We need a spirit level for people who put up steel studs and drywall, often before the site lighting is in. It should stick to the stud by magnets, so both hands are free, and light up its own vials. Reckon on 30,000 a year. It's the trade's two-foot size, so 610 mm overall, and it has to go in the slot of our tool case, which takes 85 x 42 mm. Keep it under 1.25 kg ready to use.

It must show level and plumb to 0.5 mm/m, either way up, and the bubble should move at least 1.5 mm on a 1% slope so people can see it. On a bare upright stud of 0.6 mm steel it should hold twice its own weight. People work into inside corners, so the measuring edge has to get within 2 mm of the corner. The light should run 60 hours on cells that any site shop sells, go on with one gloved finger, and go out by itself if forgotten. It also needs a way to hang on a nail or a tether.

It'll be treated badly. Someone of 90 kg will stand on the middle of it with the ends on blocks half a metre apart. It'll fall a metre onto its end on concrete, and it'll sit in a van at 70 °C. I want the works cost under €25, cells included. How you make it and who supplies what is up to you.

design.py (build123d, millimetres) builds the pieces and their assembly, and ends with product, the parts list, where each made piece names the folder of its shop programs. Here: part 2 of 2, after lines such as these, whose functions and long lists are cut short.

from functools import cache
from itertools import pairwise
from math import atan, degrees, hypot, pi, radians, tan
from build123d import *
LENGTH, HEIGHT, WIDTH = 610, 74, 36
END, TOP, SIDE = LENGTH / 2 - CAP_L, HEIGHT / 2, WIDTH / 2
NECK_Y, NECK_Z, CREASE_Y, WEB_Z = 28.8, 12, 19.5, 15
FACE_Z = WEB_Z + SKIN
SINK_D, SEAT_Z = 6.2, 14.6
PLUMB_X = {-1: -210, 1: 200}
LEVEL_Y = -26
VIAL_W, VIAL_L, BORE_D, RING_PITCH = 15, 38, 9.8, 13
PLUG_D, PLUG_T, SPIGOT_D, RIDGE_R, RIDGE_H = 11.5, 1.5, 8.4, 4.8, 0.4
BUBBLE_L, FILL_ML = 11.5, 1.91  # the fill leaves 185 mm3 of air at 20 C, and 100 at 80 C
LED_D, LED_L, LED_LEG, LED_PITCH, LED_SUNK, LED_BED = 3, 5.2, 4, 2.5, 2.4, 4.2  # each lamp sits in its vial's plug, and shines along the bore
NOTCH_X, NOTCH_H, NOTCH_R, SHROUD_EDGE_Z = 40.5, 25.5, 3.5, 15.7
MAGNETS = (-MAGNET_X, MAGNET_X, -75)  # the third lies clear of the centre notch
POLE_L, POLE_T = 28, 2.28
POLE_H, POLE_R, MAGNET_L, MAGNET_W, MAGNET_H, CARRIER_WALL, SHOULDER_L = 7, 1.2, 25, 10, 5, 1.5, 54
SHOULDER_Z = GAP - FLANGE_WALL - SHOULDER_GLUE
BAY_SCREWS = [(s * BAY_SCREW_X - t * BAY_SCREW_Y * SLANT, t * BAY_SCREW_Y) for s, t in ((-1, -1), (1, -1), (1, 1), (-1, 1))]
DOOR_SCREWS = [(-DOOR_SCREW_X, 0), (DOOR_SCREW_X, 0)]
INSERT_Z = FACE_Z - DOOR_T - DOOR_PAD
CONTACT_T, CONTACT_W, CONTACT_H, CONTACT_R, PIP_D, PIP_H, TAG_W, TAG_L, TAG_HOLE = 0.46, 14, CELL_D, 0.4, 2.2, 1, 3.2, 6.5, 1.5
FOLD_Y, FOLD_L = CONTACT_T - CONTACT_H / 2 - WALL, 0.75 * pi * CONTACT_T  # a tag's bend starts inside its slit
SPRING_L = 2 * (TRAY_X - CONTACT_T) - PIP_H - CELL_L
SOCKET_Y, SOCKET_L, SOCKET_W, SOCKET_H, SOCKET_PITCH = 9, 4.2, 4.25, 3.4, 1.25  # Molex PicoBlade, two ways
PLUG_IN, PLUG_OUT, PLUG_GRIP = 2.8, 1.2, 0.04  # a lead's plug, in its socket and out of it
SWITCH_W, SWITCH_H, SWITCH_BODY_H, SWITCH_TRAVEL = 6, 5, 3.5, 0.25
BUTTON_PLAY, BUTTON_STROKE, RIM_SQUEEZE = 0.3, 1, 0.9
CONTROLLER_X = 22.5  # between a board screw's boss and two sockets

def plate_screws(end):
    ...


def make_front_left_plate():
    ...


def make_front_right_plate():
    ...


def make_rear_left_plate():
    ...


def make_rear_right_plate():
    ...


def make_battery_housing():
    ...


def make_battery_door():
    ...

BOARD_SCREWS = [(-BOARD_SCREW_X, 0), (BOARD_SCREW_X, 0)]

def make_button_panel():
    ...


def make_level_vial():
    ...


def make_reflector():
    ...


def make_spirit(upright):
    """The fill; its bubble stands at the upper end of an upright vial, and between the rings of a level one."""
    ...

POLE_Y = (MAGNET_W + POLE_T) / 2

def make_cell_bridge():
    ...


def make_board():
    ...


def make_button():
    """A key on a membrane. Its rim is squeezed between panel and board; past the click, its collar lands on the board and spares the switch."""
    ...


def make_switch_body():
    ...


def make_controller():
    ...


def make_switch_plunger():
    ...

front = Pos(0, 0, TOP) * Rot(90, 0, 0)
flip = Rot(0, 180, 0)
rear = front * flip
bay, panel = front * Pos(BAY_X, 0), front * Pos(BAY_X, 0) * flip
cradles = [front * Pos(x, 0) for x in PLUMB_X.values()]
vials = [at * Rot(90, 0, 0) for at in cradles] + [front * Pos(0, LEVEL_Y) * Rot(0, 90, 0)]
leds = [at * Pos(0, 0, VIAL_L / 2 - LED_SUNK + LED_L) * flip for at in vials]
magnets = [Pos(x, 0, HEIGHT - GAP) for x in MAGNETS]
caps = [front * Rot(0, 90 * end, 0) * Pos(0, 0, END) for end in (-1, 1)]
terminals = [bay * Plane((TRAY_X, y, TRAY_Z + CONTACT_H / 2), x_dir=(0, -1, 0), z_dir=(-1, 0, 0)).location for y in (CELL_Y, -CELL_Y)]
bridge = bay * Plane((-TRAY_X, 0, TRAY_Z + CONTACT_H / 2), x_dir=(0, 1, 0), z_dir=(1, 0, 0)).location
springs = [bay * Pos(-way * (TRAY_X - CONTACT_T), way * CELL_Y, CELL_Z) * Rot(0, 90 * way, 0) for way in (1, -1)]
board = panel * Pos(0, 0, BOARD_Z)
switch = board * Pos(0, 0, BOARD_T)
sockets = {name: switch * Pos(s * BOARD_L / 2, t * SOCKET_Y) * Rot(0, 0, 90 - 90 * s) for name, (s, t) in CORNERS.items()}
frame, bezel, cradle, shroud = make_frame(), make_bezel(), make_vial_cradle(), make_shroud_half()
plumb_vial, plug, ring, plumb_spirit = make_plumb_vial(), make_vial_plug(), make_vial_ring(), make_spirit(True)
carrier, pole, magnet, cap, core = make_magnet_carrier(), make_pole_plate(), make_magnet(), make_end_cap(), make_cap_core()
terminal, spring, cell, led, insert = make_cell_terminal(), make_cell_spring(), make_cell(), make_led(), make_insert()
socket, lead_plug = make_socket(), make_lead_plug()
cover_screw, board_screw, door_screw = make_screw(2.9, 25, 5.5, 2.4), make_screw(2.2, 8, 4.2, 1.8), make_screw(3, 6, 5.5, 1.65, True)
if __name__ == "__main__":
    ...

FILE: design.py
    assembly = Compound(children=[
        front * frame,  # Frame-1
        front * make_front_left_plate(),  # Front left plate-1
        front * make_front_right_plate(),  # Front right plate-1
        rear * make_rear_left_plate(),  # Rear left plate-1
        rear * make_rear_right_plate(),  # Rear right plate-1
        *[rear * Pos(-x, y, SEAT_Z) * cover_screw for end in PLUMB_X for x, y in plate_screws(end)],  # Plate screw
        *[side * Pos(s * x, 0) * bezel for side, s in ((front, 1), (rear, -1)) for x in PLUMB_X.values()],  # Bezel
        *[at * cradle for at in cradles],  # Vial cradle
        *[side * shroud for side in (front, rear)],  # Shroud half
        *[at * plumb_vial for at in vials[:2]],  # Plumb vial
        vials[2] * make_level_vial(),  # Level vial-1
        *[at * Pos(0, 0, VIAL_L / 2 - PLUG_T) * plug for at in vials],  # Vial plug
        *[at * Pos(0, 0, s * RING_PITCH / 2) * ring for at in vials for s in (-1, 1)],  # Vial ring
        *[at * plumb_spirit for at in vials[:2]],  # Plumb spirit
        vials[2] * make_spirit(False),  # Level spirit-1
        vials[2] * Pos(0, VIAL_W / 2) * Rot(-90, 0, 0) * make_reflector(),  # Reflector-1
        *[at * led for at in leds],  # LED
        *[at * carrier for at in magnets],  # Magnet carrier
        *[at * Pos(0, 0, -CARRIER_WALL) * magnet for at in magnets],  # Magnet
        *[at * Pos(0, y + POLE_T / 2, -POLE_H / 2) * Rot(90, 0, 0) * pole for at in magnets for y in (-POLE_Y, POLE_Y)],  # Pole plate
        *[at * cap for at in caps],  # End cap
        *[at * core for at in caps],  # Cap core
        bay * make_battery_housing(),  # Battery housing-1
        *[bay * Pos(x, y, SEAT_Z) * cover_screw for x, y in BAY_SCREWS],  # Housing screw
        *[bay * Pos(x, y, INSERT_Z) * insert for x, y in DOOR_SCREWS],  # Insert
        bay * make_battery_door(),  # Battery door-1
        *[bay * Pos(x, y, FACE_Z) * door_screw for x, y in DOOR_SCREWS],  # Door screw
        *[at * terminal for at in terminals],  # Cell terminal
        bridge * make_cell_bridge(),  # Cell bridge-1
        *[at * spring for at in springs],  # Cell spring
        *[at * Pos(0, 0, SPRING_L) * cell for at in springs],  # Cell
        panel * make_button_panel(),  # Button panel-1
        panel * Pos(0, 0, WEB_Z) * make_button(),  # Button-1
        board * make_board(),  # Board-1
        *[board * Pos(x, y) * flip * board_screw for x, y in BOARD_SCREWS],  # Board screw
        *[at * socket for at in sockets.values()],  # Socket
        *[at * lead_plug for at in sockets.values()],  # Lead plug
        switch * make_switch_body(),  # Switch body-1
        switch * make_switch_plunger(),  # Switch plunger-1
        switch * Pos(CONTROLLER_X, 0) * make_controller(),  # Controller-1
    ])

    # Lamps and tray get their leads on the bench. Each lead has a plug and a loop of slack, so that it is plugged in outside the frame
    ROUTES = {"left": [(-198, -30), (-170, -28), (-130, 0), (50, 0), (50, 3.5), (15, 3.5), (15, 7), (56, 7)],
              "centre": [(NOTCH_X, LEVEL_Y), (45, -20), (45, -10), (15, -10), (15, -5), (56, -5)],
              "right": [(188, -30), (163, -24), (163, 18), (145, 18), (145, 6), (134, 6)],
              "cells": [(136, 1), (157, 1), (157, -5), (134, -5)]}
    wires = []
    for k, colour in enumerate(("red", "black")):
        leads = {name: [at * Pos(LED_PITCH * (k - 0.5), 0, -LED_LEG - run) for run in (0, 3)] for name, at in zip(("left", "right", "centre"), leds)}
        leads["cells"] = [terminals[k] * Pos(0, FOLD_Y - 2 * CONTACT_T - drop, z) for drop, z in ((0, 3.5), (1.5, 3), (1.5, -7))]  # soldered to the tag before it is folded
        for name, route in ROUTES.items():
            landing = [sockets[name] * Pos(PLUG_OUT + x, SOCKET_PITCH * (0.5 - k), z) for x, z in ((2.5, -3), (2, SOCKET_H / 2), (0, SOCKET_H / 2))]
            spots = leads[name] + [front * Pos(x, y, -2 - 1.3 * k) for x, y in route] + landing
            wires.append({"d": 1, "finish": f"{colour} plastic", "through": [["level", tuple(spot.position)] for spot in spots]})

    def copies(name, *numbers):
        return [f"{name}-{n}" for n in numbers]

    def put(names, way, travel=45):
        return {"put": names, "from": way, "travel": travel}

    def made(material, finish, *names, **more):
        return {name: {"folder": name.lower().replace(" ", "_"), "material": material, "finish": finish, **more} for name in names}

    FORE, AFT, BELOW = (0, -1, 0), (0, 1, 0), (0, 0, -1)
    VIALS = [("Plumb vial-1", "Plumb spirit-1", BELOW), ("Plumb vial-2", "Plumb spirit-2", BELOW), ("Level vial-1", "Level spirit-1", (1, 0, 0))]
    CLICK = BUTTON_PLAY + SWITCH_TRAVEL
    SWITCH = "tactile switch 6 x 6 x 5, surface mount, 2.6 N"
    SPIRIT = {"bought": f"dyed mineral spirit, {FILL_ML} ml fill", "material": "liquid mineral spirit", "finish": "#c4ee3c plastic", "grams": 1.5}

    product = {
        "name": "Lighted magnetic box level, 610 mm",
        "yearly": 30000,
        "pieces": {
            **made("aluminium 6063-T6", "aluminium", "Frame", inside="#44484e paint"),  # powder coated dark grey, with faces and flange edges milled bright
            **made("ABS", "#1c1c1e plastic", "Front left plate", "Front right plate", "Rear left plate", "Rear right plate", "Shroud half",
                   "Battery housing", "Battery door", "Button panel"),
            **made("ABS", "#34353a plastic", "Cap core", "Magnet carrier"),
            **made("ABS", "#cfd0d2 paint", "Bezel"),
            **made("ABS", "white plastic", "Vial cradle"),
            **made("PET", "white plastic", "Reflector"),
            **made("acrylic", "clear", "Plumb vial", "Level vial"),
            **made("acrylic", "#3fc792 plastic", "Vial plug"),  # tinted, and clear to the lamp's green light
            **made("spring steel", "blackened steel", "Vial ring", flexible=True),
            **made("steel DC01", "zinc steel", "Pole plate"),
            **made("TPE", "black rubber", "End cap"),
            **made("brass C260", "nickel", "Cell terminal", "Cell bridge", set=True),
            **made("spring steel", "nickel", "Cell spring"),
            **made("silicone", "black rubber", "Button"),
            **made("FR4", "green plastic", "Board"),
            "Plumb spirit": SPIRIT,
            "Level spirit": SPIRIT,
            "Magnet": {"bought": "block magnet 25 x 10 x 5, NdFeB N42, magnetised across its width", "material": "NdFeB", "finish": "nickel", "grams": 9.4},
            "Cell": {"bought": "CELL AA"},
            "LED": {"bought": "LED 3", "finish": "#7be04a plastic"},
            "Switch body": {"bought": SWITCH, "material": "pa6", "finish": "black plastic", "grams": 0.25},
            "Switch plunger": {"bought": SWITCH, "material": "pom", "finish": "grey plastic", "grams": 0.034},
            "Controller": {"bought": "microcontroller ATtiny202, SOIC-8", "material": "epoxy", "finish": "black plastic", "grams": 0.08},
            "Socket": {"bought": "Molex PicoBlade header 53261-0271, 2 ways, side entry", "material": "pa6", "finish": "white plastic", "grams": 0.1},
            "Lead plug": {"bought": "Molex PicoBlade plug 51021-0200, crimped on its lead", "material": "pa6", "finish": "white plastic", "grams": 0.05},
            "Insert": {"bought": "INSERT M3x4"},
            "Plate screw": {"bought": "TAPPING 2.9x25", "finish": "blackened steel"},
            "Housing screw": {"bought": "TAPPING 2.9x25", "finish": "blackened steel"},
            "Board screw": {"bought": "TAPPING 2.2x8"},
            "Door screw": {"bought": "countersunk cross recess screw M3 x 6, ISO 7046", "material": "steel", "finish": "blackened steel", "grams": 0.4,
                           "threads": [{"male": True, "d": 3, "pitch": 0.5, "from": [0, 0, -1.65], "to": [0, 0, -6]}]},
        },
        "bodies": {"level": ["Frame-1"], "button": ["Button-1"], "plunger": ["Switch plunger-1"]},
        "joins": [
            *[[f"{a}-{n}", f"{b}-{n}", how] for n in (1, 2) for a, b, how in (
                ("End cap", "Cap core", "overmould"), ("Magnet", "Magnet carrier", "glue"), ("Plumb vial", "Vial cradle", "glue"))],
            *[[f"{a}-{n}", b, how] for n in (1, 2) for a, b, how in (
                ("Magnet carrier", "Frame-1", "glue"), ("Vial cradle", "Frame-1", "glue"), ("Shroud half", "Frame-1", "glue"), ("Shroud half", "Level vial-1", "glue"),
                ("Cap core", "Frame-1", "snap"),  # a detent, which the user pulls off and pushes on again; its fingers are drawn unbent
                ("Insert", "Battery housing-1", "press"))],  # knurled, and melted in hot
            *[[f"Pole plate-{n}", f"Magnet carrier-{(n + 1) // 2}", "glue"] for n in range(1, 7)],
            ["Magnet-3", "Magnet carrier-3", "glue"], ["Magnet carrier-3", "Frame-1", "glue"],
            *[[f"Vial plug-{n}", body, "weld"] for n, (body, _, _) in enumerate(VIALS, 1)],  # ultrasonic
            *[[f"LED-{n}", f"Vial plug-{n}", "glue"] for n in (1, 2, 3)],
            *[join for n in (1, 2, 3, 4) for join in ([f"Socket-{n}", "Board-1", "solder"], [f"Lead plug-{n}", f"Socket-{n}", "press"])],
            *[[contact, "Battery housing-1", "stake"] for contact in ("Cell terminal-1", "Cell terminal-2", "Cell bridge-1")],  # a folded tag
            ["Shroud half-1", "Shroud half-2", "glue"], ["Reflector-1", "Level vial-1", "glue"], ["Switch body-1", "Board-1", "solder"],
            ["Controller-1", "Board-1", "solder"],
            ["Cell spring-1", "Cell bridge-1", "solder"], ["Cell spring-2", "Cell terminal-2", "solder"],
        ],
        "joints": [{"name": name, "type": "slide", "on": "level", "moves": body, "at": tuple(switch.position), "axis": FORE, "range": [0, stroke]}
                   for name, body, stroke in (("press", "button", CLICK), ("click", "plunger", SWITCH_TRAVEL))],
        "followers": [{"joint": "click", "between": ["Switch plunger-1", "Button-1"], "toward": -1}],
        "bends": [["Button-1", "Board-1"]],
        "cables": wires,

        "order": [
            *[{"group": f"vial {n}", "steps": [
                {"put": [body]},
                {"put": copies("Vial ring", 2 * n - 1, 2 * n), "in_place": "opened"},  # curled up in a guide tube, they pass the mouth and spring open in their grooves
                {"put": [fill], "in_place": "poured"},
                put([f"Vial plug-{n}"], way, 10), put([f"LED-{n}"], way, 10)]} for n, (body, fill, way) in enumerate(VIALS, 1)],
            {"group": "backed vial", "steps": [{"put": ["@vial 3"]}, put(["Reflector-1"], (0, 0, 1), 10)]},
            *[{"group": f"magnet {n}", "steps": [
                {"put": [f"Magnet carrier-{n}"]}, put([f"Magnet-{n}"], BELOW, 10), put(copies("Pole plate", 2 * n - 1, 2 * n), BELOW, 10)]} for n in (1, 2, 3)],
            *[{"group": f"cap {n}", "steps": [{"put": [f"Cap core-{n}"]}, {"put": [f"End cap-{n}"], "in_place": "poured"}]} for n in (1, 2)],  # injected over it
            {"group": "bridge", "steps": [{"put": ["Cell bridge-1"]}, put(["Cell spring-1"], (1, 0, 0), 10)]},
            {"group": "minus", "steps": [{"put": ["Cell terminal-2"]}, put(["Cell spring-2"], (-1, 0, 0), 10)]},
            {"group": "tray", "steps": [
                {"put": ["Battery housing-1"]}, put(copies("Insert", 1, 2), FORE, 10), put(["Cell terminal-1"], FORE), put(["@bridge"], FORE), put(["@minus"], FORE)]},
            {"group": "board", "steps": [{"put": ["Board-1"]}, put(["Switch body-1", "Switch plunger-1"], AFT, 10), put(copies("Socket", 1, 2, 3, 4), AFT, 10),
                put(["Controller-1"], AFT, 10)]},
            {"group": "panel", "steps": [{"put": ["Button panel-1"]}, put(["Button-1"], FORE), put(["@board"], FORE), put(copies("Board screw", 1, 2), FORE)]},
            {"put": ["Frame-1"]},
            *[{"put": [f"@magnet {n}"], "path": [(0, 0, SHOULDER_Z), (end * (END - abs(MAGNETS[n - 1]) + SHOULDER_L), 0, 0)]} for n, end in ((3, -1), (1, -1), (2, 1))],
            put(["Shroud half-2"], AFT), put(["@backed vial"], FORE), put(["Shroud half-1"], FORE),
            put(copies("Vial cradle", 1, 2), FORE), put(["@vial 1"], FORE), put(["@vial 2"], FORE),
            put(copies("Bezel", 1, 2), FORE), put(["Front left plate-1", "Front right plate-1"], FORE),
            put(copies("Bezel", 3, 4), AFT), put(["Rear left plate-1", "Rear right plate-1"], AFT), put(copies("Plate screw", *range(1, 9)), AFT),
            put(["@tray"], FORE),
            {"group": "plugged panel", "steps": [{"put": ["@panel"]}, put(copies("Lead plug", 1, 2), (-1, 0, 0), 10), put(copies("Lead plug", 3, 4), (1, 0, 0), 10)]},
            put(["@plugged panel"], AFT), put(copies("Housing screw", 1, 2, 3, 4), FORE),
            put(copies("Cell", 1, 2), FORE), put(["Battery door-1"], FORE), put(copies("Door screw", 1, 2), FORE),
            put(["@cap 1"], (-1, 0, 0)), put(["@cap 2"], (1, 0, 0)),
        ],

        "show": [{"move": {"press": CLICK}, "seconds": 0.7}, {"light": True, "seconds": 0.5}, {"move": {"press": 0}, "seconds": 2.5},
                 {"move": {"press": CLICK}, "seconds": 0.7}, {"light": False, "seconds": 0.5}, {"move": {"press": 0}, "seconds": 1}],
        "spec": {"size": [LENGTH, WIDTH, HEIGHT], "grams": 1150, "volts": 3, "watts": 0.06, "run_hours": 90},
    }
